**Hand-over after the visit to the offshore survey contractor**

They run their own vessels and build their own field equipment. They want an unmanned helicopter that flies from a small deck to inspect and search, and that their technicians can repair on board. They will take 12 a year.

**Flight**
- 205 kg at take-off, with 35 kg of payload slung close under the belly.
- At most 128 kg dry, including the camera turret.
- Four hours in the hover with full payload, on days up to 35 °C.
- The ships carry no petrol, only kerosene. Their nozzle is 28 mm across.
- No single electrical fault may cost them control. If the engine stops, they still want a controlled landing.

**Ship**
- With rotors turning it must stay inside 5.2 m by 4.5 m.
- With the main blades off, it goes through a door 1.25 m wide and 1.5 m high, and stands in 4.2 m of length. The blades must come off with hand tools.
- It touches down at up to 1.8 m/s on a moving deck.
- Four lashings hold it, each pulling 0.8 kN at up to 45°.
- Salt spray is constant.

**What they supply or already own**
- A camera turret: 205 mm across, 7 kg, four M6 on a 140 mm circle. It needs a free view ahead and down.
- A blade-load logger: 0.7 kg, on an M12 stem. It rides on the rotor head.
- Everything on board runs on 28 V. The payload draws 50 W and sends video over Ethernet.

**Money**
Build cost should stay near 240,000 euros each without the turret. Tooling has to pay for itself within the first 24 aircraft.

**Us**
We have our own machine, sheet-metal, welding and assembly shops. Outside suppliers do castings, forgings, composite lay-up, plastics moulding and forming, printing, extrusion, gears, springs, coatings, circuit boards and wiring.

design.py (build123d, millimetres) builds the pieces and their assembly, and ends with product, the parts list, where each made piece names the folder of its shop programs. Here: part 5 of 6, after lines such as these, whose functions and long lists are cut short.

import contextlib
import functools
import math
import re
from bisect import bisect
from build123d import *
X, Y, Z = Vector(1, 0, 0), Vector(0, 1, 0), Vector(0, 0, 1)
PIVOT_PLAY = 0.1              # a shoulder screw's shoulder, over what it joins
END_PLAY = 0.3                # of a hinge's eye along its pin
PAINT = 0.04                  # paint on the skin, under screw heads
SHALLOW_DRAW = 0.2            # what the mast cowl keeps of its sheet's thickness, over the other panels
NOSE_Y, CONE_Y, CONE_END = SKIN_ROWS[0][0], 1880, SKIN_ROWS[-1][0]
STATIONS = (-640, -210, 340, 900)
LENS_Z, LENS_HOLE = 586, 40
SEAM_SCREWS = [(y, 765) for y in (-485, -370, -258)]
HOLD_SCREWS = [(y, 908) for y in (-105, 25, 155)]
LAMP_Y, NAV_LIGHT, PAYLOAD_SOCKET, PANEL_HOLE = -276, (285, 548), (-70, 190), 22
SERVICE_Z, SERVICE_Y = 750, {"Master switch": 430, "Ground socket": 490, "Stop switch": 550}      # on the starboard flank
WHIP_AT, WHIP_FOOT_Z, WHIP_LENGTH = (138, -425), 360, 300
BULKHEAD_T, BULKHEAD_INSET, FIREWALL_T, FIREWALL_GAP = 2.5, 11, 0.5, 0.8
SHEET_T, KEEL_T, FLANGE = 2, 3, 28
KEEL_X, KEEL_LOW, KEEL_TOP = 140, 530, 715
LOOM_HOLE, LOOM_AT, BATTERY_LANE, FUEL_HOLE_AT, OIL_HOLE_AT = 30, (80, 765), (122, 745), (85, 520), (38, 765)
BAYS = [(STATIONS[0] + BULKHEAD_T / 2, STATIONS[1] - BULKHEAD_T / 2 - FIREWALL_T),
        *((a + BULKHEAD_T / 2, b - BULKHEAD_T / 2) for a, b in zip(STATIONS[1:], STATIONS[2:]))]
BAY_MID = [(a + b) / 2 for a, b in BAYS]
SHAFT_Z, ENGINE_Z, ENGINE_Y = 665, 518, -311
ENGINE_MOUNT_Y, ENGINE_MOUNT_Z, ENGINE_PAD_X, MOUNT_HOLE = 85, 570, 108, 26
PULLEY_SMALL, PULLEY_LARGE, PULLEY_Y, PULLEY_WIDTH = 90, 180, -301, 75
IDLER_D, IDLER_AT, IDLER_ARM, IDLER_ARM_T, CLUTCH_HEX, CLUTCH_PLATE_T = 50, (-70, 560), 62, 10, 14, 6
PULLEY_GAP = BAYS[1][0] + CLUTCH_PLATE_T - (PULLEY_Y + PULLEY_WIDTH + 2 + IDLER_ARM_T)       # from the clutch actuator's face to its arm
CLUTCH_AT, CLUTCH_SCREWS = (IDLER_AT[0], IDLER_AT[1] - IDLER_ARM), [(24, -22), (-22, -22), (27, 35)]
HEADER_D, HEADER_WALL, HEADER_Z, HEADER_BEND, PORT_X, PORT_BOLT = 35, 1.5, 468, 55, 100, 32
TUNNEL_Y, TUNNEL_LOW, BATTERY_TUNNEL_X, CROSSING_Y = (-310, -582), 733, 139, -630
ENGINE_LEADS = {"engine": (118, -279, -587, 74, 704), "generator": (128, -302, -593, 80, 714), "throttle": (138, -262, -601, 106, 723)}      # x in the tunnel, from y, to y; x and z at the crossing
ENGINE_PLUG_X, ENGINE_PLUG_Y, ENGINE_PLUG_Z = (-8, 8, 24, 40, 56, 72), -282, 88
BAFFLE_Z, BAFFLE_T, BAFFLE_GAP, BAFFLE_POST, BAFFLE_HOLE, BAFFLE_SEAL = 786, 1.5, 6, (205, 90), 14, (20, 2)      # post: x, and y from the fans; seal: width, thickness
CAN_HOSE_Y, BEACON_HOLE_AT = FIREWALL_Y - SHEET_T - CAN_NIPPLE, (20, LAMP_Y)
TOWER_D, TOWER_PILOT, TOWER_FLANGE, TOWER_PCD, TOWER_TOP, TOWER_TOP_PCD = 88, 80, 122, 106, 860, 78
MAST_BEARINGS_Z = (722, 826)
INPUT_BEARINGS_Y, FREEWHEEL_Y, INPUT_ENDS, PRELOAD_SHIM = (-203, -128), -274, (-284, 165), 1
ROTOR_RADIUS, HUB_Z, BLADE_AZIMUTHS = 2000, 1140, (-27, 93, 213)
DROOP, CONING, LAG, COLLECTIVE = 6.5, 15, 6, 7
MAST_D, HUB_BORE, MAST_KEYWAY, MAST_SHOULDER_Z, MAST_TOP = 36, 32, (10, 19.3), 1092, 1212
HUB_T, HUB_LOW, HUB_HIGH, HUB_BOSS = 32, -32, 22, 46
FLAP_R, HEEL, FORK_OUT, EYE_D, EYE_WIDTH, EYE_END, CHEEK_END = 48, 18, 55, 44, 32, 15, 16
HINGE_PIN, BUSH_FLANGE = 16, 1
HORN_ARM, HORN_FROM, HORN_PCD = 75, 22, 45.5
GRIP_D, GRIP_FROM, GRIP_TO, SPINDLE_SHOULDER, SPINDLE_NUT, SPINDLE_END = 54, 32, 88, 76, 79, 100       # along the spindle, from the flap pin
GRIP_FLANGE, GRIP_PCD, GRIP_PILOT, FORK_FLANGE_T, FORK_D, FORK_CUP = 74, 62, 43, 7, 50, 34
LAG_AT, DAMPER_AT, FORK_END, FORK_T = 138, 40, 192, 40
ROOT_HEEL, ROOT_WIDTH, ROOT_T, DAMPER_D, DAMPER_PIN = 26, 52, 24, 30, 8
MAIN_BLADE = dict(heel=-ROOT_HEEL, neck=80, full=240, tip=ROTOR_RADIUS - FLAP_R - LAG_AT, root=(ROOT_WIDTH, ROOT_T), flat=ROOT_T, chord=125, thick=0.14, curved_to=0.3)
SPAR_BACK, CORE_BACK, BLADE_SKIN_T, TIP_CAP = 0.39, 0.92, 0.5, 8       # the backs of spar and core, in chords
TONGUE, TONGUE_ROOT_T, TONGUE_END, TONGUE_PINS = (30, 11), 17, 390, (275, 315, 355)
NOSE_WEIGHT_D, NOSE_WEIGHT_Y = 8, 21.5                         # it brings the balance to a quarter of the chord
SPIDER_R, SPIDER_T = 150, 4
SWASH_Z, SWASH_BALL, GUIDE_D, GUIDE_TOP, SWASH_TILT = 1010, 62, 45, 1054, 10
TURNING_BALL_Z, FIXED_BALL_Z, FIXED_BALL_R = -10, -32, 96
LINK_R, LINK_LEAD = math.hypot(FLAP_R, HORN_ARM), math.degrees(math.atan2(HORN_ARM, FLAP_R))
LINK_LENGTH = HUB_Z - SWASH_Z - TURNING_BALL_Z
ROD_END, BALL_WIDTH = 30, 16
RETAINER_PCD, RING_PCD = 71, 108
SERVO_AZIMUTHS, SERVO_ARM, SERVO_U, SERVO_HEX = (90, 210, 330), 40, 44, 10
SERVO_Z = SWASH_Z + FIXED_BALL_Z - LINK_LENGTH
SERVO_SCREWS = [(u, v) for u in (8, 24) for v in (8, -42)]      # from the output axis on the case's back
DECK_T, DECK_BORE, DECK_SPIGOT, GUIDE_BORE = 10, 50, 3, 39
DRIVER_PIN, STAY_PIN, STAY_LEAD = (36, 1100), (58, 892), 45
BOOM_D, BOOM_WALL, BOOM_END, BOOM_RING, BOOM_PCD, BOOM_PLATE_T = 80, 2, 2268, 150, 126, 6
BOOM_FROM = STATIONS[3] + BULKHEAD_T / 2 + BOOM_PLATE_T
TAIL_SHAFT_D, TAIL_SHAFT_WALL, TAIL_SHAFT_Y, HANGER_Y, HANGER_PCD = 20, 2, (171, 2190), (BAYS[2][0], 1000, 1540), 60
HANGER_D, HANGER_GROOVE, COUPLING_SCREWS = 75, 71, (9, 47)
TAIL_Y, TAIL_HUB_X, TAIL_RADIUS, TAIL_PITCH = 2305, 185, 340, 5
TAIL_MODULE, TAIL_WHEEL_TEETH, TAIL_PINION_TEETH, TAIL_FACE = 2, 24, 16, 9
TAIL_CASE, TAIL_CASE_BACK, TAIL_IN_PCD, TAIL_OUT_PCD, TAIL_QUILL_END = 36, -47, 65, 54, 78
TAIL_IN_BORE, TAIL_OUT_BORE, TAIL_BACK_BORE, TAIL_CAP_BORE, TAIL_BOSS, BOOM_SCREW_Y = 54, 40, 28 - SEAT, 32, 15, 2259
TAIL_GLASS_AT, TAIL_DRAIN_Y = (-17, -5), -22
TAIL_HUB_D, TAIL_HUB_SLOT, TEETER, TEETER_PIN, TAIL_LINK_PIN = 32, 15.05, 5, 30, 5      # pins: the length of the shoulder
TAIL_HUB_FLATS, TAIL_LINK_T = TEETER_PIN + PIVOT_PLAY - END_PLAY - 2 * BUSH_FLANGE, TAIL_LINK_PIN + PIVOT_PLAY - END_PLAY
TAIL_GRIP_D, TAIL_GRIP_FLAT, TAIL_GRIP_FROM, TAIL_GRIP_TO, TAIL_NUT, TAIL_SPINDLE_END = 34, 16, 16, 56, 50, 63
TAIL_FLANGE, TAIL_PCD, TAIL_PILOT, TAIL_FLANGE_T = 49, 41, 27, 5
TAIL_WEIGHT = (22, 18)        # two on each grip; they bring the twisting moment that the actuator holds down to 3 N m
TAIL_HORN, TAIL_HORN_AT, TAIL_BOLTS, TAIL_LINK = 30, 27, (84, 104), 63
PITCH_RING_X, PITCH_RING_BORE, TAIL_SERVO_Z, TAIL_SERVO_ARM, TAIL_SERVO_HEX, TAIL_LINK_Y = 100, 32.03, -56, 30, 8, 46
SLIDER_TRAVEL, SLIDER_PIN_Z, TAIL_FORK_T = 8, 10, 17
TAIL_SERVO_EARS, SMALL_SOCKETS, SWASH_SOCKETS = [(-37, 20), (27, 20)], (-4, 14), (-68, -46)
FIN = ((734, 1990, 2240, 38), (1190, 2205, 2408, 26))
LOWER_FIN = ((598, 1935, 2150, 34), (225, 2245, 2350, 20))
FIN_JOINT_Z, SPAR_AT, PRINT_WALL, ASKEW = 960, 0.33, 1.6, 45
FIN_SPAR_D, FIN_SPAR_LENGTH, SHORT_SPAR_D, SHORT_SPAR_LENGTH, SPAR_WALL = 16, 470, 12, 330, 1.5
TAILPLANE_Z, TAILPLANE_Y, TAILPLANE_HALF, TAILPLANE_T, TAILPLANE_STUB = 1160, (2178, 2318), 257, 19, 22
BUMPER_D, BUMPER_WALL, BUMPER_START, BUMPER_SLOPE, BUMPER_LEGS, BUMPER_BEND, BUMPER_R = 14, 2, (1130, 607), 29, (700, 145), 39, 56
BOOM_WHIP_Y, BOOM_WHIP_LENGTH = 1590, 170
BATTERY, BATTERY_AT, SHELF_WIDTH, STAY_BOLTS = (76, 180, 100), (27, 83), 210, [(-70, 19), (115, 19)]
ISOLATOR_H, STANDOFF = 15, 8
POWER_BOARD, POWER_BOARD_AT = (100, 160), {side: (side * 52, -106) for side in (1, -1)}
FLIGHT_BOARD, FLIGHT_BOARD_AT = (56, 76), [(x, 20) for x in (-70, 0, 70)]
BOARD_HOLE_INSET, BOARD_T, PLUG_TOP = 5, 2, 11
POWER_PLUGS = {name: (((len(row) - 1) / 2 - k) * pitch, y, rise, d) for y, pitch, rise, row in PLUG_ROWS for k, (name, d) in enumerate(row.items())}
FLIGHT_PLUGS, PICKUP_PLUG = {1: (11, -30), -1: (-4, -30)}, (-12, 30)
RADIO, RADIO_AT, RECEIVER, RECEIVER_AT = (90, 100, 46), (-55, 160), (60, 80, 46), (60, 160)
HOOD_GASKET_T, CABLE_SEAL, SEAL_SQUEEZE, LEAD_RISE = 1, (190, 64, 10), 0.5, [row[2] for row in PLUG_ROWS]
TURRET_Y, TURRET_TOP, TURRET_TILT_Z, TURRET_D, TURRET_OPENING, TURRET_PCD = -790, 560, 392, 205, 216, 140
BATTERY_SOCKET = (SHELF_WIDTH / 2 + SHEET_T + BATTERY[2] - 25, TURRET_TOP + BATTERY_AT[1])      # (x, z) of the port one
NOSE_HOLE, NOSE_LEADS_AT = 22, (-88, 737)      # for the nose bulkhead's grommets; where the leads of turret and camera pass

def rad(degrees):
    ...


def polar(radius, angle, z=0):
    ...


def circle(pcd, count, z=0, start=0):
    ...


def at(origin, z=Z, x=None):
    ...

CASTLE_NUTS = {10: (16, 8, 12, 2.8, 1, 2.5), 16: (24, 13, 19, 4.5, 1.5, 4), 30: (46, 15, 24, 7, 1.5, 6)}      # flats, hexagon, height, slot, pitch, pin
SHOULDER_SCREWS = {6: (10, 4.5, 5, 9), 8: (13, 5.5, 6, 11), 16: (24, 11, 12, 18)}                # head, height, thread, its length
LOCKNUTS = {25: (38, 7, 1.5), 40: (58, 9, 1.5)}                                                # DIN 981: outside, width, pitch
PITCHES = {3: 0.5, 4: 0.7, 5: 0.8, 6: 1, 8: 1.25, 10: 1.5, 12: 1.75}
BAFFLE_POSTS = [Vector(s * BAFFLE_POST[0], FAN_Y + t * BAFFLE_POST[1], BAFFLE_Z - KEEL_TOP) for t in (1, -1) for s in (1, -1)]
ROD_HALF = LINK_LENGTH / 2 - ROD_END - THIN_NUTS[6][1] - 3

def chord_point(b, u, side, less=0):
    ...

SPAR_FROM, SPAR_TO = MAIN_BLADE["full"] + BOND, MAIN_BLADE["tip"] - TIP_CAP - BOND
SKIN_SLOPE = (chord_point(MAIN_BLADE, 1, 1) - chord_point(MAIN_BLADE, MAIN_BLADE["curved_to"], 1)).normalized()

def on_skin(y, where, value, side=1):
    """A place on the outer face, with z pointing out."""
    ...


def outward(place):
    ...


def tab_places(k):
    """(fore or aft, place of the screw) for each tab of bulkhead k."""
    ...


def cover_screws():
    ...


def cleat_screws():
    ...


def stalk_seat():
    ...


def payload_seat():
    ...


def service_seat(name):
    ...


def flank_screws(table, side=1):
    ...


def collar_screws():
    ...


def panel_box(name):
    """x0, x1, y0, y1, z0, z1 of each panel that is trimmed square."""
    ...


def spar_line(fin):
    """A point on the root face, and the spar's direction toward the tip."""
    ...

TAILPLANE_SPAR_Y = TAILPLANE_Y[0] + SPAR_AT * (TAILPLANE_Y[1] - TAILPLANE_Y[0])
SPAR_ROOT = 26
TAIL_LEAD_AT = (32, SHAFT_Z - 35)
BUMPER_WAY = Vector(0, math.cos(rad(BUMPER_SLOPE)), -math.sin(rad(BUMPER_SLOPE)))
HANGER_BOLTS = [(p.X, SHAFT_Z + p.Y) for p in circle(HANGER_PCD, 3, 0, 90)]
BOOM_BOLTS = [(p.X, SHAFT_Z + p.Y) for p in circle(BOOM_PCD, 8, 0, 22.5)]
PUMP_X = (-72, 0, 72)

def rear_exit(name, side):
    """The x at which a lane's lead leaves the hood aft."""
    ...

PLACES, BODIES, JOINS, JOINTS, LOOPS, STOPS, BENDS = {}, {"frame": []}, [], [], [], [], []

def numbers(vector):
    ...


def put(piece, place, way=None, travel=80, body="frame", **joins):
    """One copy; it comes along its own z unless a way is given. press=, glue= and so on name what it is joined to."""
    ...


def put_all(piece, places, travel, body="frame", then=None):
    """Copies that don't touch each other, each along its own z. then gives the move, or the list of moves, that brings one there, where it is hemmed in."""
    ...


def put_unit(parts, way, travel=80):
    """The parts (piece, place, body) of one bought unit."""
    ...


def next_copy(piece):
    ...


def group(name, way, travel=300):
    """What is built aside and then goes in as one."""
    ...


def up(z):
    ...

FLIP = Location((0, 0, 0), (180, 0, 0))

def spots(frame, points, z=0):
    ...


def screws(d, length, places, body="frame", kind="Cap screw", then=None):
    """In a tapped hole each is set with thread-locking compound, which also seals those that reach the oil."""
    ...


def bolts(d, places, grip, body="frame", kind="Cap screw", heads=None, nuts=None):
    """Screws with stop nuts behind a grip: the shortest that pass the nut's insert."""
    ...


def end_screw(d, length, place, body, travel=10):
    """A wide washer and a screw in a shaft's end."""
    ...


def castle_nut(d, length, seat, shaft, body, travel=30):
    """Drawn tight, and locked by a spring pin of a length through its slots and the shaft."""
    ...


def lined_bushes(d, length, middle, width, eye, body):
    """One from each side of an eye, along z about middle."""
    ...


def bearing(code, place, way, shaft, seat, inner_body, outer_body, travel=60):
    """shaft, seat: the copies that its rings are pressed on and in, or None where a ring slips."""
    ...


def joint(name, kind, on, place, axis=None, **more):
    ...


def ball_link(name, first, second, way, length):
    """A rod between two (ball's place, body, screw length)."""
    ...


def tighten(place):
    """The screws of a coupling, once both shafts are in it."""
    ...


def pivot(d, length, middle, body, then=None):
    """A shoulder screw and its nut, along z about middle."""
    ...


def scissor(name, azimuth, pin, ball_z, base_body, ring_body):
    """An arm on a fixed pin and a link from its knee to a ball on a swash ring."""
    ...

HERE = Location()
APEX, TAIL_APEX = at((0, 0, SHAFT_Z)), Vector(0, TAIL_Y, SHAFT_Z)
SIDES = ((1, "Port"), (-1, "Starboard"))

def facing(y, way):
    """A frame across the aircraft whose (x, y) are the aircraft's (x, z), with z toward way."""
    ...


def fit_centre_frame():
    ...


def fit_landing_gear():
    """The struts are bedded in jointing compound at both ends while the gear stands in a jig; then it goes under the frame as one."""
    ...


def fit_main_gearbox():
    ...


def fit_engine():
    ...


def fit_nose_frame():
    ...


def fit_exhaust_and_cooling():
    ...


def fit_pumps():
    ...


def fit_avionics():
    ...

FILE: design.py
def fit_tail_rotor():
    front, port = at(TAIL_APEX - Y * TAIL_CASE, -Y, X), at(TAIL_APEX + X * TAIL_CASE, X, Z)
    shaft_in, shaft_out = at(TAIL_APEX, -Y, X) * Location((0, 0, 0), (0, 0, 180 / TAIL_WHEEL_TEETH)), at(TAIL_APEX, X, Z)
    case = put("Tail gear case", at(TAIL_APEX))
    with group("tail output", X, 110):
        quill = put("Tail output quill", port)
        put("O-ring 37x2", port * up(-3.5), "opened")
        put("Lip seal 15x26x7", shaft_out * up(TAIL_QUILL_END - 17), travel=25, press=quill)
        with group("tail rotor shaft", X, 140):      # the bearing is pressed up to the collar first; a sleeve on its outer ring then presses both into the quill
            shaft = put("Tail rotor shaft", shaft_out, body="tail rotor")
            bearing("6002", shaft_out * up(TAIL_QUILL_END - 9), -X, shaft, quill, "tail rotor", "frame", 140)
        put("Tail pinion", at(TAIL_APEX, -X, Z), travel=40, body="tail rotor", press=shaft)
        put("Dowel 4x20", shaft_out * at((0, -10, -31), Y), travel=25, body="tail rotor", press=shaft)
    screws(4, 12, spots(port, circle(TAIL_OUT_PCD, 4, 0, 45), 5))
    bearing("6001", shaft_out * up(TAIL_CASE_BACK), -X, shaft, case, "tail rotor", "frame", 30)
    end_screw(5, 10, shaft_out * up(TAIL_CASE_BACK) * FLIP, "tail rotor", 20)
    put("End cap 32x7", shaft_out * up(TAIL_CASE_BACK - TAIL_BOSS), -X, 10, press=case)
    with group("tail input", -Y, 40):
        quill = put("Tail input quill", front)
        put("O-ring 51x2", front * up(-3.5), "opened")
        put("Lip seal 15x26x7", front * up(6), Y, 25, press=quill)
        with group("tail input shaft", -Y, 80):
            stub = put("Tail input shaft", shaft_in, body="input")
            bearing("6002", shaft_in * up(71), Y, stub, quill, "input", "frame", 80)
        bearing("6002", shaft_in * up(32), Y, stub, quill, "input", "frame", 30)      # by both rings at once, with the shaft's collar on the anvil
        put("Tail wheel", shaft_in, Y, 30, "input", press=stub)
        put("Dowel 4x20", shaft_in * at((0, -10, 26.5), Y), travel=25, body="input", press=stub)
    screws(4, 35, spots(front, circle(TAIL_IN_PCD, 4, 0, 45), 24))
    put("Breather", at(TAIL_APEX + Z * TAIL_CASE), travel=15)
    put("Magnetic plug", at(TAIL_APEX + Vector(0, TAIL_DRAIN_Y, -TAIL_CASE), -Z, X), travel=15)
    put("Sight glass", at(TAIL_APEX + Vector(TAIL_GLASS_AT[0], TAIL_CASE, TAIL_GLASS_AT[1]), Y, X), travel=15)
    slider = shaft_out * up(PITCH_RING_X)
    with group("tail slider", X, 120):
        sleeve = put("Tail slider", slider, body="tail slider")
        bearing("6804", slider * up(-3.5), X, sleeve, None, "tail slider", "pitch ring", 40)
        put("Pitch ring", at(slider.position, -X, Z), X, 40, "pitch ring", glue="Bearing 6804 outer-1")      # retaining compound takes the pull
        crosshead = put("Crosshead", slider, travel=30, body="tail slider", press=sleeve)
    pin = put("Dowel 4x8", slider * at((5.3, 0, SLIDER_PIN_Z), X), travel=12, body="tail slider", press=crosshead)
    STOPS.extend({"joint": "tail slider", "at": s * SLIDER_TRAVEL, "between": [pin, shaft]} for s in (1, -1))
    hub_at = at(TAIL_APEX + X * TAIL_HUB_X)
    teeter = hub_at * at((0, 0, 0), Y)
    with group("tail hub", X, 40):
        hub = put("Tail hub", hub_at, body="teeter")
        lined_bushes(6, 7, teeter, TAIL_HUB_FLATS, hub, "teeter")
    pivot(6, TEETER_PIN, teeter, "tail rotor")
    joint("tail rotor", "hinge", "frame", shaft_out * up(TAIL_QUILL_END))
    joint("tail slider", "slide", "tail rotor", slider, range=[-SLIDER_TRAVEL, SLIDER_TRAVEL])
    joint("pitch ring", "hinge", "tail slider", slider)
    joint("teeter", "hinge", "tail rotor", teeter, range=[-TEETER, TEETER], holds_by="load")
    STOPS.extend({"joint": "teeter", "at": angle, "between": [hub, shaft]} for angle in (-TEETER, TEETER))
    for k, grip in enumerate((hub_at, hub_at * FLIP), 1):
        body, out, base = f"tail pitch {k}", outward(grip), TAIL_GRIP_FROM
        bearing("6900", grip * up(base), out, hub, next_copy("Tail grip"), "teeter", body)
        with group(f"tail grip {k}", out, 60):
            barrel = put("Tail grip", grip, body=body)
            weights = [grip * at((s * TAIL_GRIP_FLAT, 0, TAIL_HORN_AT), X * s) for s in (1, -1)]
            put_all("Tail counterweight", weights, 5, body)
            screws(6, 25, [weight * up(TAIL_WEIGHT[1]) for weight in weights], body)
        put_unit([("Thrust bearing AXK1024 seat", grip * up(base + 17.5), body), ("Thrust bearing AXK1024 washer", grip * up(base + 17.5), "teeter")], out)
        put("Shim 10x16x1", grip * up(base + 25), body="teeter")
        bearing("6000", grip * up(base + 26), out, None, barrel, "teeter", body)
        castle_nut(10, 16, grip * up(TAIL_NUT), hub, "teeter")
        fork = grip * Location((0, 0, 0), (0, 0, TAIL_PITCH))
        put("Dowel 3x12", fork * Location((TAIL_PCD / 2, 0, TAIL_GRIP_TO - 7)), travel=15, body=body, press=barrel)
        put("Tail fork", fork, travel=15, body=body)
        screws(4, 12, spots(fork, circle(TAIL_PCD, 4, 0, 45), TAIL_GRIP_TO + TAIL_FLANGE_T), body)
        root = fork * at((0, 0, TAIL_BOLTS[0]), -X, Z)
        put("Tail blade", root, out, 230, body, glue=put("Tail spar", root, out, 50, body))
        bolts(6, [fork * at((TAIL_FORK_T / 2, 0, z), X) for z in TAIL_BOLTS], TAIL_FORK_T, body, "Button screw")
        horn = grip * at((0, TAIL_HORN, TAIL_HORN_AT), Y)
        put("Spacer 6x10x6", horn * up(-BALL_WIDTH / 2 - 6), travel=10, body=body)
        ball_link(f"tail link {k}", (Location(-X * TAIL_LINK) * horn, "tail slider", 25), (horn, body, 30), outward(horn), TAIL_LINK)
        joint(body, "hinge", "teeter", grip * up(base + 16), range=[-10 - TAIL_PITCH, 20 - TAIL_PITCH])
    servo = at(TAIL_APEX + Vector(0, TAIL_CASE, TAIL_SERVO_Z), Y, -X)
    arm = at(servo.position, Y, Z)
    put_unit([("Small actuator", servo, "frame"), ("Small actuator output", arm, "tail actuator")], -Z, 20)
    screws(4, 12, [at(TAIL_APEX + Vector(x, y, -TAIL_CASE - 4), -Z) for x, y in TAIL_SERVO_EARS])
    put("Tail actuator arm", arm * up(2), travel=15, body="tail actuator")
    end_screw(4, 10, arm * up(10), "tail actuator")
    link = at(TAIL_APEX + Vector(0, TAIL_LINK_Y, TAIL_SERVO_Z + TAIL_SERVO_ARM), Y, X)
    put("Tail link", link * up(END_PLAY / 2), travel=15, body="tail link")
    for x, body in ((0, "tail actuator"), (PITCH_RING_X, "pitch ring")):
        put("Shoulder screw 6x5", link * Location((x, 0, TAIL_LINK_PIN + PIVOT_PLAY)), travel=20, body=body)
    joint("tail actuator", "hinge", "frame", arm, range=[-15, 15])
    joint("tail link", "hinge", "tail actuator", link, range=[-20, 20])
    LOOPS.append({"between": ["tail link", "pitch ring"], "at": numbers(link.position + X * PITCH_RING_X), "axis": numbers(Y)})


def fit_tail():
    along = lambda y: at((0, y, SHAFT_Z), Y, -X)

    def hanger(y, way, travel, floats=False):
        """A rubber sleeve between bearing and shaft takes up the drawn tube's tolerance."""
        with group(f"hanger at {y:.0f}", way, travel):
            housing = put("Hanger", at((0, y, SHAFT_Z), Y, X) * Location((0, 0, 0), (0, 0, 180)))
            ring = bearing("61905", along(y + 3), Y, None, housing, "input", "frame", 15)
            put("Shaft sleeve", along(y + 3), travel=15, body="input", press=[ring, "Tail shaft-1"])
            if floats:
                put("O-ring 71x3", along(y + 6), "opened", press="Boom-1")
    hanger(HANGER_Y[0], Y, 30)
    screws(5, 12, facing(BAYS[1][1], -Y)(HANGER_BOLTS))
    front, rear = along(INPUT_ENDS[1] - 25), at((0, TAIL_SHAFT_Y[1] - 25, SHAFT_Z), Y, X)
    put("Coupling", front, Y, 30, "input", clamp=["Input shaft-1", "Tail shaft-1"])
    with group("boom", Y, 50):
        ring = put("Boom ring", along(BOOM_FROM))
        boom = put("Boom", along(BOOM_FROM + 3), glue=ring)
        for piece in ("Bumper shoe", "Whip saddle", "Boom collar", "Tail cone"):
            put(piece, HERE, Y, 1200, glue=boom)
    bolts(6, facing(BOOM_FROM + 6, Y)(BOOM_BOLTS), BULKHEAD_T + BOOM_PLATE_T + 6, heads=lambda p: (p - Vector(0, p.Y, SHAFT_Z)))
    # Gearbox and shaft are coupled on the bench, and go in and out as one; the front coupling is reached under the mast cowl
    with group("tail drive", Y, 2150):
        fit_tail_rotor()
        put("Tail coupling", rear, -Y, 30, "input", clamp=["Tail input shaft-1", "Tail shaft-1"])
        put("Tail shaft", along(TAIL_SHAFT_Y[0]), -Y, 30, "input")
        tighten(rear)
        for y in HANGER_Y[:0:-1]:
            hanger(y, -Y, y, True)
    tighten(front)
    screws(5, 12, [along(BOOM_SCREW_Y) * at(p, p) for p in circle(BOOM_D, 4)], kind="Button screw")
    root, way = spar_line(FIN)
    spar = put("Fin spar", at(root - way * SPAR_ROOT, way), travel=50, glue="Tail cone-1")
    base = put("Fin base", Rot(0, 0, -ASKEW), way, 500, glue=[spar, "Tail cone-1"])
    top = put("Fin top", HERE, way, 250, glue=[spar, base])
    plane = at((0, TAILPLANE_SPAR_Y, TAILPLANE_Z), X, -Z)
    spar = put("Short spar", plane * up(-SHORT_SPAR_LENGTH / 2), travel=200, glue=top)
    for half in (plane, plane * Location((0, 0, 0), (0, 180, 0))):
        put("Tailplane", half, travel=160, glue=[spar, top])
    root, way = spar_line(LOWER_FIN)
    spar = put("Short spar", at(root - way * SPAR_ROOT, way), travel=50, glue="Tail cone-1")
    put("Lower fin", Rot(0, 0, -ASKEW), way, 320, glue=[spar, "Tail cone-1"])
    put("Bumper", at((0, *BUMPER_START), X, BUMPER_WAY), BUMPER_WAY, 70, glue="Bumper shoe-1")
    put("Short whip", at((0, BOOM_WHIP_Y, SHAFT_Z - 54), -Z), travel=15, glue="Whip saddle-1")

def fit_swashplate():
    deck_top, centre = TOWER_TOP + DECK_T, up(SWASH_Z)
    frames = [at(Vector(SERVO_U, -SERVO_ARM, SERVO_Z).rotate(Axis.Z, a), polar(1, a), polar(1, a + 90)) for a in SERVO_AZIMUTHS]
    with group("actuators", Z, 500):
        deck = put("Actuator deck", up(TOWER_TOP))
        put("Lip seal 36x50x7", up(TOWER_TOP), travel=15, press=deck)
        for k, frame in enumerate(frames, 1):
            body = f"actuator {k}"
            put_unit([("Swash actuator", frame, "frame"), ("Swash actuator output", frame, body)], -Z, 20)
            screws(5, 16, [frame * at((v, deck_top - SERVO_Z, u), Y) for u, v in SERVO_SCREWS])
            put("Actuator arm", frame * up(34), travel=15, body=body)
            end_screw(5, 10, frame * up(44), body)
            joint(body, "hinge", "frame", frame * up(34), range=[-32, 32])
    put("Swash guide", up(deck_top), travel=350)
    screws(5, 25, spots(HERE, circle(TOWER_TOP_PCD, 6), deck_top + 5))
    stay = Location((0, 0, deck_top), (0, 0, SERVO_AZIMUTHS[0] + STAY_LEAD)) * Location((STAY_PIN[0], 0, 0))
    put("Stay bracket", stay, travel=20)
    screws(5, 12, spots(stay, [(0, 16), (0, -16)], 5))
    fixed, turning = (centre * Location((0, 0, 0), (0, 0, a)) for a in (SERVO_AZIMUTHS[0], BLADE_AZIMUTHS[0]))
    with group("swashplate", Z, 260):
        ring = put("Fixed ring", fixed, body="swash")
        put("Swash ball", centre, travel=30, body="collective")
        with group("turning ring", Z, 30):
            outer = put("Turning ring", turning, body="turning ring")
            for z in (-20, -10):
                bearing("61816", centre * up(z), Z, ring, outer, "swash", "turning ring", 30)
            put("Bearing retainer", turning, travel=10, body="turning ring")
            screws(3, 8, spots(turning, circle(RING_PCD, 6, 0, 30), SHEET_T), "turning ring")
        put("Ball retainer", fixed, travel=25, body="swash")
        screws(4, 20, spots(fixed, circle(RETAINER_PCD, 6), 11), "swash")
    joint("collective", "slide", "frame", centre, range=[-15, 15])
    joint("swash", "ball", "collective", centre, range={"tilt": [-SWASH_TILT, SWASH_TILT], "lean": [-SWASH_TILT, SWASH_TILT], "turn": [-3, 3]})
    joint("turning ring", "hinge", "swash", centre)
    scissor("stay", SERVO_AZIMUTHS[0] + STAY_LEAD, STAY_PIN, SWASH_Z + FIXED_BALL_Z, "frame", "swash")
    for k, a in enumerate(SERVO_AZIMUTHS, 1):
        low, high = (at(polar(FIXED_BALL_R, a, z), polar(1, a)) for z in (SERVO_Z, SERVO_Z + LINK_LENGTH))
        ball_link(f"rod {k}", (low, f"actuator {k}", 25), (high, "swash", 25), polar(1, a), LINK_LENGTH)


def fasten(name, side=1, lift=PAINT):
    x0, x1, y0, y1, z0, z1 = panel_box(name)
    places = [p for k in range(len(STATIONS)) for _, p in tab_places(k)]
    screws(4, 8, [p * up(lift) for p in places if x0 < side * p.position.X < x1 and y0 < p.position.Y < y1 and z0 < p.position.Z < z1], kind="Button screw")


def spindle_frame(azimuth):
    radial = polar(math.cos(rad(DROOP)), azimuth, -math.sin(rad(DROOP)))
    return at(polar(FLAP_R, azimuth, HUB_Z), radial, polar(1, azimuth + 90).cross(radial))


def fit_head():
    turn = Location((0, 0, 0), (0, 0, BLADE_AZIMUTHS[0]))
    put("Key 10x8x56", turn * Location((HUB_BORE / 2 - 5, 0, MAST_SHOULDER_Z + 3)), polar(1, BLADE_AZIMUTHS[0]), 12, "rotor", press="Mast-1")
    put("Swash driver", turn * up(MAST_SHOULDER_Z), travel=130, body="rotor")
    scissor("driver", BLADE_AZIMUTHS[0], DRIVER_PIN, SWASH_Z + TURNING_BALL_Z, "rotor", "turning ring")
    put("Hub", turn * up(HUB_Z), travel=120, body="rotor")
    castle_nut(30, 45, turn * up(HUB_Z + HUB_HIGH), "Mast-1", "rotor", 60)
    for k, azimuth in enumerate(BLADE_AZIMUTHS, 1):
        frame, flap = spindle_frame(azimuth), f"flap {k}"
        pin = frame * at((0, 0, 0), Y)
        with group(f"spindle {k}", polar(1, azimuth), 60):
            spindle = put("Spindle", frame, body=flap)
            lined_bushes(HINGE_PIN, 17, pin, EYE_WIDTH, spindle, flap)
        pivot(HINGE_PIN, FORK_OUT, pin, "rotor")
        joint(flap, "hinge", "rotor", pin, -outward(pin), range=[0, DROOP + CONING], holds_by="load")
        STOPS.extend({"joint": flap, "at": angle, "between": [spindle, "Hub-1"]} for angle in (0, DROOP + CONING))
    for k, azimuth in enumerate(BLADE_AZIMUTHS, 1):
        frame, flap, pitch = spindle_frame(azimuth), f"flap {k}", f"pitch {k}"
        out = outward(frame)
        with group(f"grip {k}", out, 110):
            barrel = put("Grip", frame, body=pitch)
            bearing("61904", frame * up(GRIP_FROM), -out, None, barrel, flap, pitch, 15)
            put("Pitch horn", frame, -out, 20, pitch)
            screws(4, 20, [p * FLIP for p in spots(frame, circle(HORN_PCD, 4, 0, 45), HORN_FROM)], pitch, "Button screw")
        put_unit([("Thrust bearing 81204 seat", frame * up(GRIP_FROM + 17), pitch), ("Thrust bearing 81204 washer", frame * up(GRIP_FROM + 17), flap)], out)
        put("Shim 20x28x1", frame * up(GRIP_FROM + 31), body=flap)
        bearing("6004", frame * up(GRIP_FROM + 32), out, None, barrel, flap, pitch)
        put("Washer 17x30x3", frame * up(SPINDLE_SHOULDER), travel=30, body=flap)
        castle_nut(16, 24, frame * up(SPINDLE_NUT), f"Spindle-{k}", flap)      # preloaded against the spindle's shoulder; it bears three times the blade's pull of 23 kN
        fork = frame * Location((0, 0, 0), (0, 0, COLLECTIVE))
        put("Dowel 5x16", fork * Location((0, GRIP_PCD / 2, GRIP_TO - 10)), travel=20, body=pitch, press=barrel)
        put("Blade fork", fork, travel=20, body=pitch)
        screws(6, 16, spots(fork, circle(GRIP_PCD, 6), GRIP_TO + FORK_FLANGE_T), pitch)
        joint(pitch, "hinge", flap, frame * up(GRIP_FROM + 24), range=[-15, 15])
    for k, azimuth in enumerate(BLADE_AZIMUTHS, 1):
        radial = polar(1, azimuth + LINK_LEAD)
        low, high = at(radial * LINK_R + Z * (SWASH_Z + TURNING_BALL_Z), radial), spindle_frame(azimuth) * at((0, HORN_ARM, 0), Y)
        ball_link(f"link {k}", (low, "turning ring", 25), (high, f"pitch {k}", 25), [(radial + outward(high)) * 2, Z * 220], LINK_LENGTH)
    put("Spider", turn * up(MAST_TOP), travel=20, body="rotor")
    put("Telemetry unit", turn * up(MAST_TOP + SPIDER_T), travel=30, body="rotor")


def fit_skin():
    tapping = lambda places: put_all("Tapping screw", places, 12)
    put("Mast cowl", HERE, [Z * 15, Y * 400])
    fasten("mast", lift=PAINT + SHALLOW_DRAW)
    with group("belly", -Z, 200):
        belly = put("Belly", HERE)
        put("Whip foot", HERE, -Z, 20, glue=belly)
        put("Long whip", at((*WHIP_AT, WHIP_FOOT_Z), -Z), travel=15, glue="Whip foot-1")
        put("Payload socket", payload_seat() * up(0.1), travel=20, glue=belly)
        put("Heat mat", HERE, Z, 20, glue=belly)
    fasten("belly")
    with group("nose", -Y, 350):
        nose = put("Nose", HERE)
        for piece in ("Cover sill", "Port cover cleat", "Starboard cover cleat"):
            put(piece, HERE, -Z, 30, glue=nose)
        put("Nose camera", at((0, NOSE_Y, LENS_Z), -Y), glue=nose)
    screws(4, 8, [p * up(PAINT) for way, p in tab_places(0) if way < 0], kind="Button screw")
    base, tilt = at((0, TURRET_Y, TURRET_TOP)), at((0, TURRET_Y, TURRET_TILT_Z))
    put_unit([("Turret base", base, "frame"), ("Turret yoke", tilt, "turret pan"), ("Turret ball", tilt, "turret tilt")], -Z, 200)
    screws(6, 12, spots(base, circle(TURRET_PCD, 4, 0, 45), BULKHEAD_T))
    joint("turret pan", "hinge", "frame", base * up(-28))
    joint("turret tilt", "hinge", "turret pan", tilt, -X, range=[-110, 20])
    with group("top cover", Z, 40):
        cover = put("Top cover", HERE)
        put("Beacon", on_skin(LAMP_Y, "top", 0) * up(0.1), travel=15, glue=cover)
    fasten("top")
    tapping(cover_screws() + cleat_screws())
    for side, word in SIDES:
        way = X * side
        with group(f"{word} side", way, 200):
            skin = put(f"{word} side panel", HERE)
            put(f"{word} hand hold", HERE, -way, 30)
            tapping(flank_screws(HOLD_SCREWS, side))
            put("Position light", on_skin(NAV_LIGHT[0], "flank", NAV_LIGHT[1], side) * up(0.1), travel=15, glue=skin)
        fasten("centre", side)
        with group(f"{word} gills", way, 200):
            skin = put(f"{word} gill panel", HERE)
            put(f"{word} seam strip", HERE, -way, 30, glue=skin)
            put(f"{word} strut fairing", HERE, way, 30, glue=skin)
        fasten("gill", side)
        with group(f"{word} cowl", way, 200):
            skin = put(f"{word} cowl", HERE)
            for piece in ("scoop", "inlet grille"):
                put(f"{word} {piece}", HERE, -way, 30, glue=skin)
        fasten("cowl", side)
        tapping(flank_screws(SEAM_SCREWS, side))
        with group(f"{word} rear", way, 400):
            skin = put(f"{word} rear panel", HERE)
            put(f"{word} vent grille", HERE, -way, 30, glue=skin)
            if side > 0:
                put("Landing camera", HERE, outward(stalk_seat()), 20, glue=skin)
            else:
                for name in SERVICE_Y:
                    put(name, service_seat(name) * up(0.1), travel=20, glue=skin)
        fasten("rear", side)
        put(f"{word} boom fairing", HERE, way, 400)
        fasten("boom", side)
    tapping(collar_screws())


def fit_airfoil(root, tongue, body):
    """All is bonded with structural epoxy, and the skins to each other along the trailing edge. The pin holes are reamed through spar and tongue together, once their bond has cured."""
    b, out, middle = MAIN_BLADE, Plane(root).x_dir, X * (SPAR_FROM + SPAR_TO) / 2
    put("Blade cuff", root, out, 320, body, glue=tongue)
    spar = put("Blade spar", root, out, 160, body, glue=tongue)
    JOINS.extend([pin, tongue, "press"] for pin in put_all("Dowel 6x16", spots(root, [(x, 0) for x in TONGUE_PINS], -8), 20, body))
    put("Nose weight", root * at(middle + Y * NOSE_WEIGHT_Y, X), out, SPAR_TO - SPAR_FROM + 10, body, glue=spar)
    bonds = [spar, put("Blade core", root, -Plane(root).y_dir, 20, body, glue=spar)]
    for side in (1, -1):
        aft, span = Vector(0, SKIN_SLOPE.Y, side * SKIN_SLOPE.Z), X * -side
        bonds.append(put("Blade skin", root * at(chord_point(b, b["curved_to"], side) + middle, span.cross(aft), span) * up(-BLADE_SKIN_T), travel=10, body=body, glue=bonds))
    put("Blade tip", root * Location(X * (b["tip"] - TIP_CAP)), out, 30, body, glue=spar)


def fit_blades():
    for k, azimuth in enumerate(BLADE_AZIMUTHS, 1):
        root, lag, pitch = spindle_frame(azimuth) * Location((0, 0, 0), (0, 0, COLLECTIVE)) * at((0, 0, LAG_AT), -X, Z), f"lag {k}", f"pitch {k}"
        damper = root * Location((DAMPER_AT, 0, 0))
        with group(f"blade {k}", Plane(root).y_dir, 80):
            blade_copy = put("Blade root", root, body=lag)
            lined_bushes(HINGE_PIN, 12, root, ROOT_T, blade_copy, lag)
            put("Lag damper", damper * up(-ROOT_T / 2), travel=30, body=lag, glue=blade_copy)
            fit_airfoil(root, blade_copy, lag)
        pivot(HINGE_PIN, FORK_T, root, pitch)
        pin = pivot(DAMPER_PIN, FORK_T, damper, pitch)
        joint(lag, "hinge", pitch, root, range=[-LAG, LAG], holds_by=[f"Lag damper-{k}", pin])
        BENDS.append([f"Lag damper-{k}", pin])
        STOPS.extend({"joint": lag, "at": angle, "between": [blade_copy, f"Blade fork-{k}"]} for angle in (-LAG, LAG))


def fit_everything():
    fit_centre_frame()
    fit_landing_gear()
    fit_pumps()
    fit_main_gearbox()
    fit_engine()
    fit_nose_frame()
    fit_exhaust_and_cooling()
    fit_tail()
    fit_avionics()
    fit_swashplate()
    fit_head()
    fit_skin()
    fit_blades()


# ================================================================ the list of pieces
GREY, DARK, PALE, BLADE_GREY = "#a9aca6 paint", "#2b2d31 paint", "#dcdcd6 paint", "#4d5260 paint"
BLACK_ANODISED, PLAIN, STEEL, FLAKE = "black anodised", "aluminium", "blackened steel", "black zinc flake"
MADE = [
    ("PC", GREY, "Nose, Top cover, Mast cowl, Belly, Port cowl, Starboard cowl, Port gill panel, Starboard gill panel, Port side panel, Starboard side panel, Port rear panel, Starboard rear panel, "
                 "Port boom fairing, Starboard boom fairing"),
    ("PA12", GREY, "Tail cone, Fin base, Fin top, Port strut fairing, Starboard strut fairing, Port hand hold, Starboard hand hold, Whip foot"),
    ("PA12", DARK, "Lower fin, Tailplane, Port scoop, Starboard scoop, Port inlet grille, Starboard inlet grille, Port vent grille, Starboard vent grille"),
    ("PA12", "#3a3c40 plastic", "Cover sill, Port cover cleat, Starboard cover cleat, Port seam strip, Starboard seam strip, Boom collar, Bumper shoe, Whip saddle, Avionics hood"),
    ("PA12", BLADE_GREY, "Blade cuff, Blade tip"),
    ("PA12", PALE, "Tail blade"),
    ("aluminium 6061-T6", BLADE_GREY, "Blade spar"),
    ("aluminium 5052-H32", BLADE_GREY, "Blade skin"),
    ("aluminium 7075-T6", BLADE_GREY, "Blade root"),
    ("alloy steel 42CrMo4", PALE, "Bumper"),
    ("HDPE", "#26262a plastic", "Fuel tank"),
    ("acetal (POM)", "black plastic", "Swash ball"),
    ("foam", "white foam", "Blade core"),
    ("foam", "black rubber", "Front cable seal, Rear cable seal"),
    ("rubber EPDM", "black rubber", "Hood gasket"),
    ("silicone", "black rubber", "Baffle seal, Nose seal"),
    ("FR4", "green plastic", "Power board, Flight board"),
    ("aluminium 5052-H32", PLAIN, "Nose bulkhead, Engine bulkhead, Rear bulkhead, Boom bulkhead, Engine keel, Centre keel, Rear keel, Boom plate, Clutch plate, Turret shelf, Port shelf stay, "
                                  "Starboard shelf stay, Tank bearer, Loom post, Pump tray, Avionics tray, Baffle, Can shell, Can foot, Can lid"),
    ("aluminium 6061-T6", PALE, "Skid, Skid spigot"),
    ("aluminium 7075-T6", PALE, "Strut"),
    ("aluminium 6061-T6", PLAIN, "Boom, Boom ring, Tail shaft, Hanger, Fin spar, Short spar, Filler neck, Hose nipple, Gear case, Gear case lid, Mast tower, Input quill, Rear cover, Engine pulley, Upper pulley, Idler, Actuator deck, Actuator arm, Stay bracket"),
    ("aluminium 6061-T6", BLACK_ANODISED, "Spider, Bearing retainer, Swash guide, Tail gear case, Tail input quill, Tail output quill, Tail actuator arm, Tail link, Pitch ring, Crosshead"),
    ("aluminium 7075-T6", BLACK_ANODISED, "Cross beam, Hub, Grip, Pitch horn, Blade fork, Swash driver, Fixed ring, Turning ring, Ball retainer, Scissor arm, Scissor link, Tail grip, Tail fork, Tail spar, Idler arm"),
    # The alloy steel comes quenched and tempered. What stands in the spray is coated with zinc flake, like most screws, or hard chrome; its masked seats are fitted with sealing grease.
    ("alloy steel 42CrMo4", FLAKE, "Mast, Spindle, Tail hub"),
    ("alloy steel 42CrMo4", "chrome", "Tail rotor shaft"),
    ("alloy steel 42CrMo4", STEEL, "Input shaft, Tail input shaft, Idler axle, Bearing spacer, Seal sleeve"),
    ("stainless steel 304", "stainless steel", "Firewall, Gear lug, Tank strap, Control rod, Silencer shell, Silencer end, Header pipe, Header flange, Outlet pipe, Nose weight, Tail counterweight, Quill shim, Crown shim"),
    ("phosphor bronze", "bronze", "Tail slider")]


def thread(male, d, start, end, pitch=None):
    return {"male": male, "d": d, "pitch": pitch or PITCHES[d], "from": numbers(start), "to": numbers(end)}


def axial(male, d, z0, z1, pitch=None):
    return thread(male, d, (0, 0, z0), (0, 0, z1), pitch)


def tapped(d, mouths, along, depth):
    return [thread(False, d, p, Vector(p) + along * depth) for p in mouths]


def unit(name, grams, finish, material="aluminium", *threads):
    return {"bought": name, "grams": grams, "finish": finish, "material": material, **({"threads": list(threads)} if threads else {})}


# Threads that the lathe cuts, and the idler arm's
PLANNED_THREADS = {
    "Mast": [axial(True, 40, MAST_BEARINGS_Z[1] + 20 - SHAFT_Z, MAST_BEARINGS_Z[1] + 30 - SHAFT_Z, 1.5), axial(True, 30, HUB_Z + HUB_HIGH + 1 - SHAFT_Z, HUB_Z + HUB_HIGH + 25 - SHAFT_Z, 1.5)],
    "Input shaft": [axial(True, 25, INPUT_ENDS[0], FREEWHEEL_Y - 1, 1.5)], "Spindle": [axial(True, 16, SPINDLE_NUT, SPINDLE_END, 1.5)],
    "Tail hub": [axial(True, 10, s * (TAIL_NUT + 1), s * TAIL_SPINDLE_END, 1) for s in (1, -1)],
    "Control rod": [axial(True, 6, s * (ROD_HALF + 2), s * (ROD_HALF + 18)) for s in (1, -1)],
    "Idler axle": [axial(True, 10, -IDLER_ARM_T, -3)], "Idler arm": tapped(10, [(IDLER_ARM, 0, 0)], Z, IDLER_ARM_T)}


def bought_units():
    engine = "rotary (Wankel) aero motor, heavy fuel, liquid-cooled, 40 kW at 6400 rpm, with two injection controllers and a 2 kW starter-generator with two isolated 28 V outputs"
    turret = "EO/IR turret 205 mm, 28 V 60 W, with pan and tilt motors, slip ring and Ethernet video"
    swash, small = "redundant rotary actuator, two brushless motors on a socket each, 25 N m, 28 V 60 W", "redundant rotary actuator, two motors on a socket each, 6 N m, 28 V 20 W"
    clutch, radiator = "self-locking worm actuator, 30 N m, 28 V 25 W", "two electric fan motors, each 28 V 420 W, 7000 rpm, with guards, on a 35 kW cooler for coolant, engine oil and gearbox oil"
    mid = BAY_MID[0] - ENGINE_Y
    mounts = [t for s in (1, -1) for t in tapped(8, [(s * ENGINE_PAD_X, mid + u * ENGINE_MOUNT_Y, ENGINE_MOUNT_Z - ENGINE_Z) for u in (1, -1)], X * -s, 24)]
    ports = tapped(8, [(PORT_X, mid + s * PORT_BOLT, HEADER_Z - ENGINE_Z) for s in (1, -1)], -X, 18) + tapped(4, [(3, mid - 5 - x, 115) for x, _ in TAIL_SERVO_EARS], -Z, 12)
    shaft_end, hubs = PULLEY_Y + PULLEY_WIDTH - ENGINE_Y - 13, tapped(5, [(15, -0.75, z) for z in COUPLING_SCREWS], -Y, 13)
    return {
        "Engine": unit(engine, 26300, "#8d8f92 paint", "aluminium", *mounts, *ports), "Engine shaft": unit(engine, 850, "steel", "steel", axial(False, 10, shaft_end, shaft_end - 28)),
        "Throttle spindle": unit(engine, 12, "steel", "steel"), "Exhaust gasket": unit("graphite exhaust gasket, 32 mm port", 8, "steel", "steel"),
        "Exhaust bellows": unit("weld-in exhaust bellows 35 mm", 70, "stainless steel", "stainless steel"), "Exhaust wrap": unit("silica exhaust blanket, 12 mm, for 1100 C", 400, "#4a463e fabric", "felt"),
        "Heat mat": unit("aluminium-faced heat shield mat, 3 mm", 30, PLAIN, "felt"), "Mica washer": unit("mica washer 6.4 x 14 x 2", 1, "grey plastic", "mica"),
        "Engine mount": unit("flanged silicone bush mount 26 x 40, M8, steel case and sleeve, 3 kN, 3 kN/mm", 60, "black rubber", "rubber"), "Isolator": unit("rubber bobbin 20 x 15, M6", 15, "black rubber", "rubber", axial(True, 6, 0, -14), axial(False, 6, ISOLATOR_H, ISOLATOR_H - 10)),
        "Belt": unit("ribbed belt 20 PK 745, aramid cord", 290, "black rubber", "rubber"), "Freewheel": unit("sprag freewheel bearing CSK25-PP, keyed inside and outside, 85 N m", 140, "steel", "steel"),
        "Radiator": unit(radiator, 7200, DARK, "aluminium", *tapped(5, BAFFLE_POSTS, -Z, 14)), "Fan impeller": unit(radiator, 250, "black plastic", "plastic"),      # rated in hover, with air at 39 C and coolant at 105 C
        "Clutch actuator": unit(clutch, 850, DARK, "aluminium", *tapped(5, [(u, v, 0) for u, v in CLUTCH_SCREWS], -Z, 12)),
        "Clutch actuator output": unit(clutch, 90, "steel", "steel", axial(False, 6, PULLEY_GAP + IDLER_ARM_T, PULLEY_GAP - 5)),
        "Swash actuator": unit(swash, 820, DARK, "aluminium", *tapped(5, [(v, 22, u) for u, v in SERVO_SCREWS], -Y, 10)), "Swash actuator output": unit(swash, 60, "steel", "steel", axial(False, 5, 44, 31)),
        "Small actuator": unit(small, 240, DARK), "Small actuator output": unit(small, 20, "steel", "steel", axial(False, 4, 10, 0)),
        "Crown wheel": unit("bevel gear, module 3, 60 teeth, case-hardened", 2160, "steel", "steel"), "Main pinion": unit("bevel gear, module 3, 15 teeth, case-hardened", 235, "steel", "steel"),
        "Tail wheel": unit("bevel gear, module 2, 24 teeth, case-hardened", 105, "steel", "steel"), "Tail pinion": unit("bevel gear, module 2, 16 teeth, case-hardened", 52, "steel", "steel"),
        "Coupling": unit("clamping bellows coupling 20/20, 30 N m", 160, PLAIN, "aluminium", *hubs), "Tail coupling": unit("clamping bellows coupling 20/15, 30 N m", 165, PLAIN, "aluminium", *hubs),
        "Rod end": unit("rod end M6 female, high-misalignment", 22, "stainless steel", "stainless steel", thread(False, 6, (ROD_END, 0, 0), (ROD_END - 14, 0, 0))), "Rod end ball": unit("rod end M6 female, high-misalignment", 6, "chrome", "steel"),
        "Grommet": unit("FKM grommet for a 30 mm hole in 3 mm sheet", 5, "black rubber", "rubber"), "Small grommet": unit("FKM grommet for a 14 mm hole in 1.5 mm sheet", 1, "black rubber", "rubber"),
        "Nose grommet": unit("FKM grommet for a 22 mm hole in 2.5 mm sheet", 3, "black rubber", "rubber"),
        "Beam bush": unit("bonded bush 10 x 20 x 47, steel sleeves and thin rubber", 55, "zinc steel", "steel"), "Shaft sleeve": unit("NBR bearing sleeve 20 x 25 x 9 with two lips", 2, "black rubber", "rubber"), "Skid plug": unit("ribbed tube plug 45 x 2.5", 8, "black plastic", "plastic"),
        "Lag damper": unit("rubber bush 8 x 30 x 24", 19, "black rubber", "rubber"), "Spacer 6x10x6": unit("spacer 6.1 x 10 x 6", 2, "stainless steel", "stainless steel"),
        "Sight glass": unit("oil sight glass M16 x 1.5 with seal", 20, "brass", "brass", axial(True, 16, 0, -7, 1.5)), "Magnetic plug": unit("magnetic drain plug M12 with seal", 20, "zinc steel", "steel", axial(True, 12, 0, -8)),
        "Oil sensor": unit("oil level and temperature sensor M16 x 1.5, 5 V", 40, "brass", "brass", axial(True, 16, 0, -7, 1.5)), "Oil union": unit("hose union M10 for 8 mm hose", 18, "brass", "brass", axial(True, 10, 0, -7)),
        "Oil pump": unit("in-line gear pump for oil, 28 V 40 W, 2 l/min, with strainer and foot clamp", 420, PLAIN), "End cap 32x7": unit("NBR sealing end cap 32 x 7", 8, "black rubber", "rubber"),
        "Breather": unit("gearbox breather M10", 15, "brass", "brass", axial(True, 10, 0, -9)), "Speed pickup": unit("Hall speed sensor M10, 5 V", 25, "stainless steel", "stainless steel", axial(True, 10, 0, -24)),
        "Screw cap": unit("filler cap M16 x 1.5 with seal, relief and vacuum valves", 20, "black plastic", "plastic", axial(True, 16, 0, -10, 1.5)), "Filler cap": unit("fuel filler neck, 30 mm bore, with cap and vent valve", 35, "black plastic", "plastic"),
        "Tank union": unit("barbed tank union for 8 mm hose", 20, "brass", "brass"),
        "Union bush": unit("NBR tank bush 12 x 16", 2, "black rubber", "rubber"), "Filler bush": unit("NBR tank bush 34 x 38", 5, "black rubber", "rubber"), "Tank pad": unit("self-adhesive foam pad 80 x 40 x 10", 4, "black rubber", "foam"),
        "Tank cushion": unit("self-adhesive foam tape 25 x 3", 4, "black rubber", "foam"),
        "Fuel pump": unit("in-line fuel pump 28 V 40 W with shut-off and relief valves and foot clamp", 380, PLAIN), "Fuel filter": unit("in-line fuel filter with foot clamp", 150, PLAIN),
        "Battery": unit("LiFePO4 battery 25.6 V 8 Ah with 40 A fuse, protection and thermistor", 2400, "#24324a plastic", "plastic"),
        "Radio": unit("control and video link radio with Ethernet switch, two supplies, 28 V 40 W", 900, DARK), "Satellite receiver": unit("satellite receiver with antenna, air data and compass, 28 V 5 W", 350, PALE),
        "Turret base": unit(turret, 1600, GREY, "aluminium", *tapped(6, circle(TURRET_PCD, 4, 0, 45), -Z, 14)), "Turret yoke": unit(turret, 2200, "#c4c6c4 paint"), "Turret ball": unit(turret, 3200, "#8b909a paint"),
        "Nose camera": unit("pilot camera with Ethernet video, 28 V 3 W", 120, "black plastic"), "Landing camera": unit("deck landing camera on a stalk, power over Ethernet, 3 W", 220, GREY), "Beacon": unit("LED beacon 28 V 5 W", 20, "white plastic", "plastic"), "Position light": unit("LED position light 28 V 3 W", 40, "white plastic", "plastic"),
        "Stop switch": unit("sealed latching stop switch 22 mm, two poles, 28 V 5 A", 30, "red plastic", "plastic"), "Master switch": unit("sealed key switch 22 mm, two poles, 28 V 40 A", 70, "black plastic", "plastic"),
        "Ground socket": unit("capped ground power and charging socket 22 mm, 28 V 40 A", 40, "black plastic"), "Payload socket": unit("capped payload socket 22 mm, 28 V 5 A and Ethernet", 40, "black plastic"),
        "Long whip": unit("whip antenna 300 mm", 50, "black plastic", "plastic"), "Short whip": unit("whip antenna 170 mm", 30, "grey plastic", "plastic"),
        "Telemetry unit": unit("rotor telemetry unit with its own cell", 700, "black plastic", "aluminium", axial(True, 12, -SPIDER_T, -SPIDER_T - 18)),
        "Tapping screw": {"bought": "TAPPING 3.5x9.5", "finish": FLAKE}, "Standoff": {"bought": f"STANDOFF M3x{STANDOFF}"}, "Clinch nut M4": {"bought": "CLINCH M4"}}


def standard_part(name):
    """A catalogue part by its name, such as Cap screw M6x20."""
    kind, size = re.fullmatch(r"(\D+) (\S*\d\S*)\D*", name).groups()
    sizes = [int(n) for n in re.findall(r"\d+", size)]
    code = {"Cap screw": "ISO4762", "Button screw": "ISO7380", "Stop nut": "ISO10511", "Thin nut": "ISO4035", "Dowel": "ISO2338", "Stud": "ROD", "Rivet": "RIVET", "O-ring": "ORING"}.get(kind)
    if code:
        return {"bought": f"{code} {size}", **({} if kind == "O-ring" else {"finish": FLAKE})}
    steel = {"finish": "steel", "material": "steel"}
    if kind == "Shoulder screw":
        _, _, d, tail = SHOULDER_SCREWS[sizes[0]]
        return {"bought": f"shoulder screw {size}, ground, stainless 17-4 PH H1025", "finish": "stainless steel", "material": "stainless steel", "threads": [axial(True, d, -sizes[1] - PIVOT_PLAY, -sizes[1] - PIVOT_PLAY - tail)]}
    if kind == "Locknut":
        _, width, pitch = LOCKNUTS[5 * sizes[0]]
        return {"bought": f"shaft nut DIN 981 {size}", **steel, "threads": [axial(False, 5 * sizes[0], 0, width, pitch)]}
    if kind == "Castle nut":
        _, _, height, _, pitch, _ = CASTLE_NUTS[sizes[0]]
        return {"bought": f"castle nut {size} x {pitch}, grade 10", **steel, "finish": FLAKE, "threads": [axial(False, sizes[0], 0, height, pitch)]}
    if kind == "Lip seal":
        return {"bought": f"radial shaft seal FKM {size}", "finish": "black rubber", "material": "rubber"}
    words = {"Bearing": "tapered roller bearing" if size.startswith("32") else "sealed ball bearing", "Thrust bearing": "roller thrust bearing with its washers", "Key": "parallel key DIN 6885 A", "Shim": "shim DIN 988",
             "Wide washer": "wide washer", "Washer": "hardened washer", "Spring pin": "spring pin ISO 8752", "Lined bush": "flanged PTFE-lined bush, stainless back,"}
    return {"bought": f"{words[kind]} {size}", **steel}


def all_pieces():
    made = {name: {"folder": name.lower().replace(" ", "_"), "material": material, "finish": finish, **({"threads": PLANNED_THREADS[name]} if name in PLANNED_THREADS else {})}
            for material, finish, names in MADE for name in names.split(", ")}
    made["Tank strap"]["flexible"] = True
    known = made | bought_units()
    return {name: known.get(name) or standard_part(name) for name in PLACES}


def copies(name, piece):
    return [place * piece for place in PLACES[name]]


def lead(d, *corners, finish="black rubber", body="frame"):
    """A cable or hose along straights between corners, bent to three and a half diameters."""
    points = [Vector(p) for p in corners]
    ways = [(b - a).normalized() for a, b in zip(points, points[1:])]
    stations = [(points[0], ways[0])]
    for corner, before, after in zip(points[1:], ways, ways[1:]):
        tangent = 3.5 * d * math.tan(rad(before.get_angle(after) / 2))
        stations += [(corner - before * tangent, before), (corner + after * tangent, after)]
    return {"d": d, "finish": finish, "through": [[body, numbers(p), numbers(way)] for p, way in stations + [(points[-1], ways[-1])]]}


def plug(board, spot):
    """The top of a plug on the avionics tray."""
    return Vector(board[0] + spot[0], BAY_MID[2] + board[1] + spot[1], KEEL_TOP + ISOLATOR_H + STANDOFF + BOARD_T + PLUG_TOP)


def from_power(side, name, *corners):
    """A lane's lead: up from its plug, forward through the cable seal, and along the corners. None stands for what the lead has in the seal."""
    x, y, rise, d = POWER_PLUGS[name]
    top = plug(POWER_BOARD_AT[side], (x, y))
    over = top + Z * rise
    return lead(d, top, over, *([own if c is None else c for c, own in zip(corner, over)] for corner in corners))


def to_engine_bay(side, lane, hole):
    """Along the loom posts at a height, and through a firewall grommet at a place (x, z) in it."""
    x, z = side * (LOOM_AT[0] + hole[0]), LOOM_AT[1] + hole[1]
    return [(side * 128, 250, lane), (side * 128, -90, lane), (x, -170, z), (x, -245, z)]


def inside(place, depth, aside=(0, 0, 0)):
    return tuple(place.position - outward(place) * depth + Vector(aside))


def to_flank(name, dy, dz):
    """To a terminal behind one of the switches and sockets of the starboard flank."""
    seat, z = service_seat(name), SERVICE_Z + dz
    return [(-190, 385 + dy + (SERVICE_Y[name] - min(SERVICE_Y.values())) / 5, z), inside(seat, 60, (0, dy, dz)), inside(seat, 7.9, (0, dy, dz))]


def on_engine(x, y, z):
    return (x, ENGINE_Y + y, ENGINE_Z + z)

def lane_leads(side):
    """All that one power board feeds. The port lane is 1, the starboard one -1."""
    k, out, down, mid, high = side < 0, (None, 385, None), lambda x, z: [(None, 380, None), (x, 380, z)], BAY_MID[0], BAFFLE_Z - 16
    feed = functools.partial(from_power, side)
    drop = lambda name, n: [*past_cooler(side, name, ENGINE_PLUG_X[n]), *(on_engine(ENGINE_PLUG_X[n], ENGINE_PLUG_Y, ENGINE_PLUG_Z + rise) for rise in (30, 0))]
    socket = lambda n, beyond: tuple(Vector(SERVO_U + 16, -SERVO_ARM - 64 - beyond, SERVO_Z + SWASH_SOCKETS[k]).rotate(Axis.Z, SERVO_AZIMUTHS[n]))
    throttle, light, pump = (43, mid - 5 + SMALL_SOCKETS[1 - k], ENGINE_Z + 140), on_skin(NAV_LIGHT[0], "flank", NAV_LIGHT[1], side), (side * PUMP_X[-1], BAY_MID[1] + 45)
    cell = (side * BATTERY_SOCKET[0], TURRET_Y + BATTERY_AT[0] + BATTERY[1] / 2 + 10, BATTERY_SOCKET[1])
    lane_x, lane_z, tunnel_x, throttle_x = side * BATTERY_LANE[0], BATTERY_LANE[1], side * BATTERY_TUNNEL_X, ENGINE_LEADS["throttle"][3] - 6 * k
    leads = [
        feed("generator", out, *to_engine_bay(side, 807, (5, 5)), *drop("generator", 2 - k)),
        feed("engine", out, *to_engine_bay(side, 799, (7, -3)), *drop("engine", 3 - 3 * k)),
        feed("throttle", out, *to_engine_bay(side, 782, (2, -8)), *past_cooler(side, "throttle", throttle_x), (throttle_x, -590, throttle[2]), (throttle_x, *throttle[1:]), throttle),
        feed("actuator 1", out, (127, 250, socket(0, 0)[2]), (127, *socket(0, 0)[1:]), socket(0, 0)),
        feed("actuator 2", out, (-105, 250, socket(1, 0)[2]), socket(1, 36), socket(1, 0)),
        feed("actuator 3", out, (side * 118, 250, 801), (side * 118, -70, 801), (side * 50 - 15, -180, socket(2, 0)[2] + 12), socket(2, 45), socket(2, 0)),
        feed("pump", *down(side * 60, 590), (side * 60, 260, 590), (*pump, 590), (*pump, KEEL_LOW + 40)),
        feed("light", *down(side * 84, 505), (side * 84, 280, 505), (side * 280, 280, 505), inside(light, 19), inside(light, 7.9)),
        feed("stop switch", out, *to_flank("Stop switch", 0, 4 * side)),
        feed("ground power", (None, 394, None), *to_flank("Ground socket", 0, 5 * side)),
        feed("battery", out, *to_flank("Master switch", 5, 5 * side)),
        lead(7, cell, (cell[0], -622, cell[2]), (cell[0], -622, lane_z - 20), (tunnel_x, -590, lane_z), (tunnel_x, -255, lane_z), (lane_x, -225, lane_z), (lane_x, 270, lane_z), (side * 100, 368, lane_z), *to_flank("Master switch", -5, 5 * side))]
    rear_z, unit_y = plug((0, 0), (0, 0)).Z + LEAD_RISE[3], lambda middle, size: BAY_MID[2] + middle[1] - size[1] / 2 - 10
    aft = lambda name, y: [(rear_exit(name, side), 660, None), (rear_exit(name, side), y, None)]
    x, z, tail = side * TAIL_LEAD_AT[0], TAIL_LEAD_AT[1], (-SMALL_SOCKETS[k], TAIL_Y + TAIL_CASE - 56, SHAFT_Z + TAIL_SERVO_Z - 5)
    leads += [feed("radio", *aft("radio", unit_y(RADIO_AT, RADIO))), feed("receiver", *aft("receiver", unit_y(RECEIVER_AT, RECEIVER))),
              feed("tail actuator", *aft("tail actuator", 850), (side * 30, 930, rear_z + 9), (side * 70, 1010, 700), (side * 35, 1080, z - 1), (x, 1800, z), (x, CONE_END + 8, z), (tail[0], tail[1] - 12, tail[2]), tail)]
    for n, middle in enumerate(FLIGHT_BOARD_AT, 1):
        end = plug(middle, FLIGHT_PLUGS[side])
        leads.append(feed(f"flight board {n}", tuple(end + Z * (LEAD_RISE[3] + 3 * n)), tuple(end)))
    if side > 0:
        beacon = on_skin(LAMP_Y, "top", 0)
        return leads + [feed("service 1", out, *to_engine_bay(1, 775, (-6, 7))[:-1], (74, -235, high + 2), (*BEACON_HOLE_AT, high), (*BEACON_HOLE_AT, 850), inside(beacon, 40), inside(beacon, 7.9)),
                        feed("service 2", *down(40, 505), (30, 200, 470), (0, BAY_MID[1] + 40, 462), (0, BAY_MID[1] + 40, KEEL_LOW - SHEET_T - 40)),
                        feed("service 3", *down(70, 505), (60, 280, 505), inside(payload_seat(), 60, (4, 0, 0)), inside(payload_seat(), 7.9, (4, 0, 0)))]
    return leads + [feed("service 1", out, *to_engine_bay(-1, 775, (-6, 7)), *to_nose(117, 751, (0, 6)), (6, -1000, LENS_Z + 20), (6, -1030, LENS_Z), (6, NOSE_Y + 60, LENS_Z)),
                    feed("service 2", *down(-75, 505), (CLUTCH_AT[0], -100, 500), (CLUTCH_AT[0], BAYS[1][0] + CLUTCH_PLATE_T + 48, 500)),
                    feed("service 3", out, *to_engine_bay(-1, 766, (-6, -1)), *to_nose(123, 747, (0, 0)), (4, TURRET_Y, 660), (4, TURRET_Y, TURRET_TOP + 14))]


def past_cooler(side, name, to_x):
    """A lead to the engine: through a tunnel of the cooler, and along the nose bulkhead to an x."""
    x, y0, y1, cross_x, z = ENGINE_LEADS[name]
    corners = [(side * x, y0, TUNNEL_LOW), (side * x, y1, TUNNEL_LOW), (side * cross_x, CROSSING_Y, z)]
    return corners if to_x == side * cross_x else [*corners, (to_x, CROSSING_Y, z)]


def to_nose(x, z, hole):
    """Through the cooler's starboard tunnel, and through the nose bulkhead's grommet at a place (x, z) in it."""
    u, v = NOSE_LEADS_AT[0] + hole[0], NOSE_LEADS_AT[1] + hole[1]
    return [*((-x, y, z) for y in TUNNEL_Y), (u, -622, v), (u, -660, v)]
